We keep losing flange orders because we don't sell the seal that goes between the flanges. Please design us a KF25 centering ring with its O-ring, for people who run forelines, gauges and vent lines. They open these joints about once a week and close them by hand, and nobody owns a torque wrench. Overtightening must not crush the seal, and users should be able to renew worn rubber on the spot, without tools, using a spare they can get anywhere. I expect 50,000 a year and want the factory cost under about 2 dollars each.

It has to fit ISO 2861 flanges. Each has a recess 26.2 mm across and 2.5 mm deep with its edge broken 0.2 mm, then a flat face out to the 40 mm rim. The standard closed gap is 3.9 mm. Before clamping, nothing may stick out past the rim. The clamp's groove is 44 mm across at its root, and a hand-tightened wing nut pulls the flanges together with roughly 1,000 to 3,000 N. The pipes have a 24 mm bore: don't narrow it, and keep the two pipes in line within 0.5 mm. The joint must hold 1e-7 mbar, pass a short helium spray test at 1e-8 mbar l/s, and take 1.3 bar absolute when someone vents too hard. It runs at up to 120 °C, with short bakes at 180 °C, and sees air, nitrogen, argon, helium and pump oil.

We're an ordinary vacuum hardware shop: welding, rubber presses, milling, sheet metal, turning, cleaning and leak testing. Outside suppliers do castings, plating, heat treatment, plastics, standard seals and fasteners.

## Design

**What the joint asks for**

The flanges have no groove for a seal, so this product must do four jobs: put the two flanges on one axis, set the 3.9 mm gap, hold the rubber in place and seal. The wing nut sets the load cases. At 1,000 N the joint must already be closed. At 3,000 N the rubber must carry no more than it did when the flanges first met their stop. That calls for a rigid stop in parallel with the rubber.

**Where the stop goes**

The stop can lie outside the rubber or inside it. The usable flange face runs from 26.6 mm, past the broken edge of the recess, to 40 mm. That is 6.7 mm of radial width. The standard cord that suits a 3.9 mm gap spreads to about 6.5 mm when squeezed (worked below), and to over 7 mm at its largest and hottest, so an outer stop would have almost nothing left to bear on. Inside, the stop can share one piece with the centering spigots, and the rubber is free to bulge outward. The stop goes inside.

Bonding the rubber to the metal would give a single piece, but users couldn't renew the rubber. A separate O-ring on a metal ring meets that need. An additional retaining ring outside the O-ring would only help against overpressure. At 1.3 bar absolute the outward push is 0.03 MPa × 3.9 mm = 0.12 N per mm of cord, which friction should hold easily, so I leave it out.

**Choosing the cord**

Spares must be obtainable anywhere, so I start from ISO 3601-1 sizes. A 3.53 mm cord is thinner than the gap and wouldn't touch both flanges. The next series is 5.33 mm. In that series, size 320 has a 27.94 mm bore.

I make the seat's root 28.3 mm, which stretches the O-ring by 28.3 / 27.94 − 1 = 1.3%. With ±0.3 mm on the bore, the largest O-ring measures 28.24 mm and is still gripped. Stretching thins the cord to about 5.30 mm, so it stands (5.30 − 3.9) / 2 = 0.7 mm proud of each stop face, and the flanges meet rubber first. Squeeze is 1.4 / 5.30 = 26%. With ±0.13 mm on the cord and ±0.05 mm on the gap it runs from 23 to 29%, inside the 20 to 30% I want for a static seal.

The cord's section is 22 mm². Flattened to 3.9 mm with round ends, it becomes about 6.5 mm wide, with a flat sealing band about 2.6 mm wide near diameter 35. Its outside reaches about 41 mm. That passes the flange's rim, but the band itself stays well within it. The largest cord, 23.2 mm² in section, grows by about 8% at 180 °C and spreads to 7.3 mm. It could then reach 28.3 + 2 × 7.3 = 42.9 mm, or 43.2 mm with the ring off centre, still inside the clamp's 44 mm root.

For the compound, nitrile doesn't last at 120 °C, EPDM swells in pump oil, and silicone lets too much gas through. Brown FKM at 75 Shore A suits the heat and all the listed media.

**A T-shaped wall**

The ring is a thin sleeve with a rib round its middle. The sleeve is 26 mm outside, which leaves 0.2 mm of diametral play in the recess. Each flange can therefore sit 0.1 mm off axis, and the pipes 0.2 mm from each other. If I let the spigot go down to 25.9 mm, that becomes 0.3 mm. The bore is 25 mm, so it doesn't shade a 24 mm pipe, and the wall is 0.5 mm.

The sleeve is 8 mm long and the rib 3.9 mm wide, so each spigot stands 2.05 mm high. In a 2.5 mm recess that leaves 0.45 mm at the end: the spigots never bottom, and the rib alone sets the gap. A 0.1 mm radius at the spigot's root fits inside the flange's 0.2 mm broken edge even when the ring sits off centre. Chamfers of 0.1 mm lead the spigots in.

The rib is 29.2 mm over its lips. Rounding them by 0.25 mm leaves flat stop faces out to 28.7 mm. Contact from 26.6 to 28.7 mm is 91 mm². If steel took the whole 3,000 N, that would be 33 MPa at the faces. Straight below them, at the rib's middle, the seat leaves 73 mm² between 26.6 and 28.3 mm, or 41 MPa, still far below the roughly 200 MPa at which 304 yields.

A plain cylindrical rim would hold the O-ring by its 1.3% stretch alone, with nothing to stop it sliding off sideways. I hollow the rim to a 2.7 mm radius, just over the cord's own 2.665 mm, so a cord of nominal size rests on the root and not on the edges. The hollow is 0.45 mm deep. To leave it, the O-ring must stretch 29.2 / 27.94 − 1 = 4.5% over a lip. I estimate 15 N for that, easy for a thumb; it needs a test. The seat also supports the rubber when vacuum pulls it inward.

**Turning a ring with half-millimetre walls**

The ring is stainless steel 304. Aluminium would save a few cents, but thin spigots that are handled every week would dent more easily, and repeated bakes soften the strong tempers.

The cost aim settles the stock. With 3 mm allowed for parting, a 30 mm solid bar uses about 62 g per ring. Tube of 30 × 3 mm uses about 22 g and needs no drilling. It leaves 0.4 mm a side to clean up outside and 0.5 mm in the bore.

Bore, seat and both spigots are cut in one chucking, so they run true and the thin wall is never gripped. The ring is then parted to width. The parted end sits in the clearance of a recess and touches nothing. Tumbling takes the edges off the seat, and passivating and washing follow. There are no blind holes to trap gas.

**Moulding the O-ring**

A turning shop would normally buy a standard O-ring. Here it is the working half of the product, its compound and cure decide the vacuum performance, and at 50,000 a year one mould adds only cents to each piece. We have presses, so I compression mould it from a preform of cord. The mould parts on the O-ring's inner and outer equators, which keeps flash off the two sealing bands. The cavity allows 2% for shrinkage, to be confirmed on the actual compound. The O-rings are tumbled chilled to remove flash, then post-cured and washed. Post-curing lowers outgassing, and the vacuum and bake ratings depend on it.

**Putting it together**

Stand the clean ring on either spigot; it is symmetric. Push the dry O-ring down over a smooth cone and the upper lip until it snaps into the seat. Check that it is untwisted and equally proud on both sides, leak-test samples, and bag.

**Check against the brief**

- Flange fit and 3.9 mm gap: met.
- Within the 40 mm rim before clamping: met, 38.9 mm fitted, or 39.5 mm with the largest cord and the ring off centre.
- Bore and alignment: met, 25 mm and at most 0.3 mm between pipes with the smallest spigots.
- Overtightening: met, about 41 MPa in the steel at 3,000 N, with squeeze fixed by the rib.
- Closing at 1,000 N: to be tested. I estimate 700 N at nominal size, but about 900 N at 29% squeeze, and rubber 5 points harder would pass 1,000 N. Before release the compound needs a hardness limit, or a softer grade, that keeps the largest cord below that.
- Renewable rubber: the spare is a standard size, met, but it keeps the ratings only if it is post-cured FKM within the same hardness limit, which the bag must say; changing it by hand, with 4.5% stretch over a lip, is to be tested.
- 1e-7 mbar and the helium test: to be tested. Helium permeates FKM with time, so the spray test must stay short.
- 1.3 bar absolute: to be tested. I would rate it to 1.5 bar and no higher, because only friction and the O-ring's own tension hold it from outside.
- 120 °C, 180 °C bakes and media: within FKM's usual range (150 °C for good, 200 °C briefly), provided it is post-cured; to be tested.
- Weekly opening: life not shown. The rubber's permanent set over repeated closings and bakes must be measured, to tell users when to renew it.
- 2 dollars: not costed; material, machine time, moulding and post-cure must be added up before release. Tube stock, one chucking, two pieces and a simple two-half mould serve it.

Weak spots remain. The post-cure, about 16 hours at 230 °C, isn't among our own processes and must be arranged and costed. A dropped ring can dent a spigot. Steam, amines, alkalis and ketones attack FKM, so users must clean with isopropanol and never acetone.

design.py (build123d, millimetres) builds the pieces and their assembly, and ends with product, the parts list, where each made piece names the folder of its shop programs. Its other words: bodies: what moves as one, the first standing still; order: each copy with the way it comes from, and how far; part_of: the larger machine; yearly: how many are made in a year; spec: the ratings, loads, sizes and flows of such a product.

FILE: design.py
"""KF25 centering ring with O-ring."""
from build123d import *


BORE = 25
SPIGOT_D = 26  # ISO 2861 KF25: enters the flange's recess, 26.2 x 2.5 deep
WIDTH = 8  # over both spigots
RIB_W = 3.9  # ISO 2861: the gap at which the flanges stop
RIB_D = 29.2  # over the lips of the seat
LIP_R = 0.25
SEAT_D = 28.3  # root of the seat: stretches the O-ring by 1.3%
SEAT_R = 2.7
ROOT_R = 0.1  # between spigot and stop face: clears the edge of the flange's recess
EDGE = 0.1  # chamfers on the spigots' ends
O_RING_ID = 27.94  # ISO 3601-1 size 320, free
CORD = 5.33  # free; squeezed by 26% between the flanges

MIDDLE = WIDTH / 2
O_RING_OD = O_RING_ID + 2 * CORD


def make_centering_ring():
    """A thin sleeve with a rib round its middle; the rib's rim is hollowed to seat the O-ring."""
    with BuildPart() as ring:
        with BuildSketch(Plane.XZ) as section:
            with Locations((BORE / 2, 0)):
                Rectangle((SPIGOT_D - BORE) / 2, WIDTH, align=(Align.MIN, Align.CENTER))
            chamfer(section.vertices(), EDGE)
            with Locations((SPIGOT_D / 2, 0)):
                Rectangle((RIB_D - SPIGOT_D) / 2, RIB_W, align=(Align.MIN, Align.CENTER))
            fillet(section.vertices().filter_by_position(Axis.Y, -RIB_W / 2, RIB_W / 2).group_by(Axis.X)[0], ROOT_R)
            fillet(section.vertices().group_by(Axis.X)[-1], LIP_R)
            with Locations((SEAT_D / 2 + SEAT_R, 0)):
                Circle(SEAT_R, mode=Mode.SUBTRACT)
        revolve(axis=Axis.Z)
    return ring.part


def make_o_ring():
    """Brown FKM, 75 Shore A, post-cured, at its moulded size: its bore is smaller than the seat, which it grips."""
    with BuildPart() as o_ring:
        Torus((O_RING_ID + CORD) / 2, CORD / 2)
    return o_ring.part


if __name__ == "__main__":
    assembly = Compound(children=[
        Location((0, 0, MIDDLE)) * make_centering_ring(),  # Centering ring-1
        Location((0, 0, MIDDLE)) * make_o_ring(),  # O-ring-1
    ])

product = {
    "name": "KF25 centering ring with O-ring",
    "yearly": 50000,
    "part_of": "KF25 vacuum flange joint",
    "pieces": {
        "Centering ring": {"folder": "centering_ring", "material": "stainless steel 304", "finish": "stainless steel"},
        "O-ring": {"folder": "o_ring", "material": "rubber FKM", "finish": "#381615 rubber"},
    },
    "bodies": {"ring": ["Centering ring-1", "O-ring-1"]},
    "order": [
        {"put": ["Centering ring-1"]},
        {"put": ["O-ring-1"], "from": [0, 0, 1], "travel": WIDTH},  # stretched 4.5% over the upper lip
    ],
    "spec": {
        "size": [O_RING_OD, O_RING_OD, WIDTH],
        "grams": 10.4,
        "mates": [["Centering ring-1", "KF25 ring", [0, 0, MIDDLE + side * RIB_W / 2], [0, 0, side]] for side in (1, -1)],
        "vacuum": ["Centering ring-1", "O-ring-1"],
        "wetted": ["Centering ring-1", "O-ring-1"],
        "meets": ["air", "N2", "Ar", "He", "pump oil"],
        "mbar": 1e-8,
        "bar": 1.5,  # absolute
        "range_c": [-10, 150],
        "bake_c": 200,  # for short bakes only
    },
}
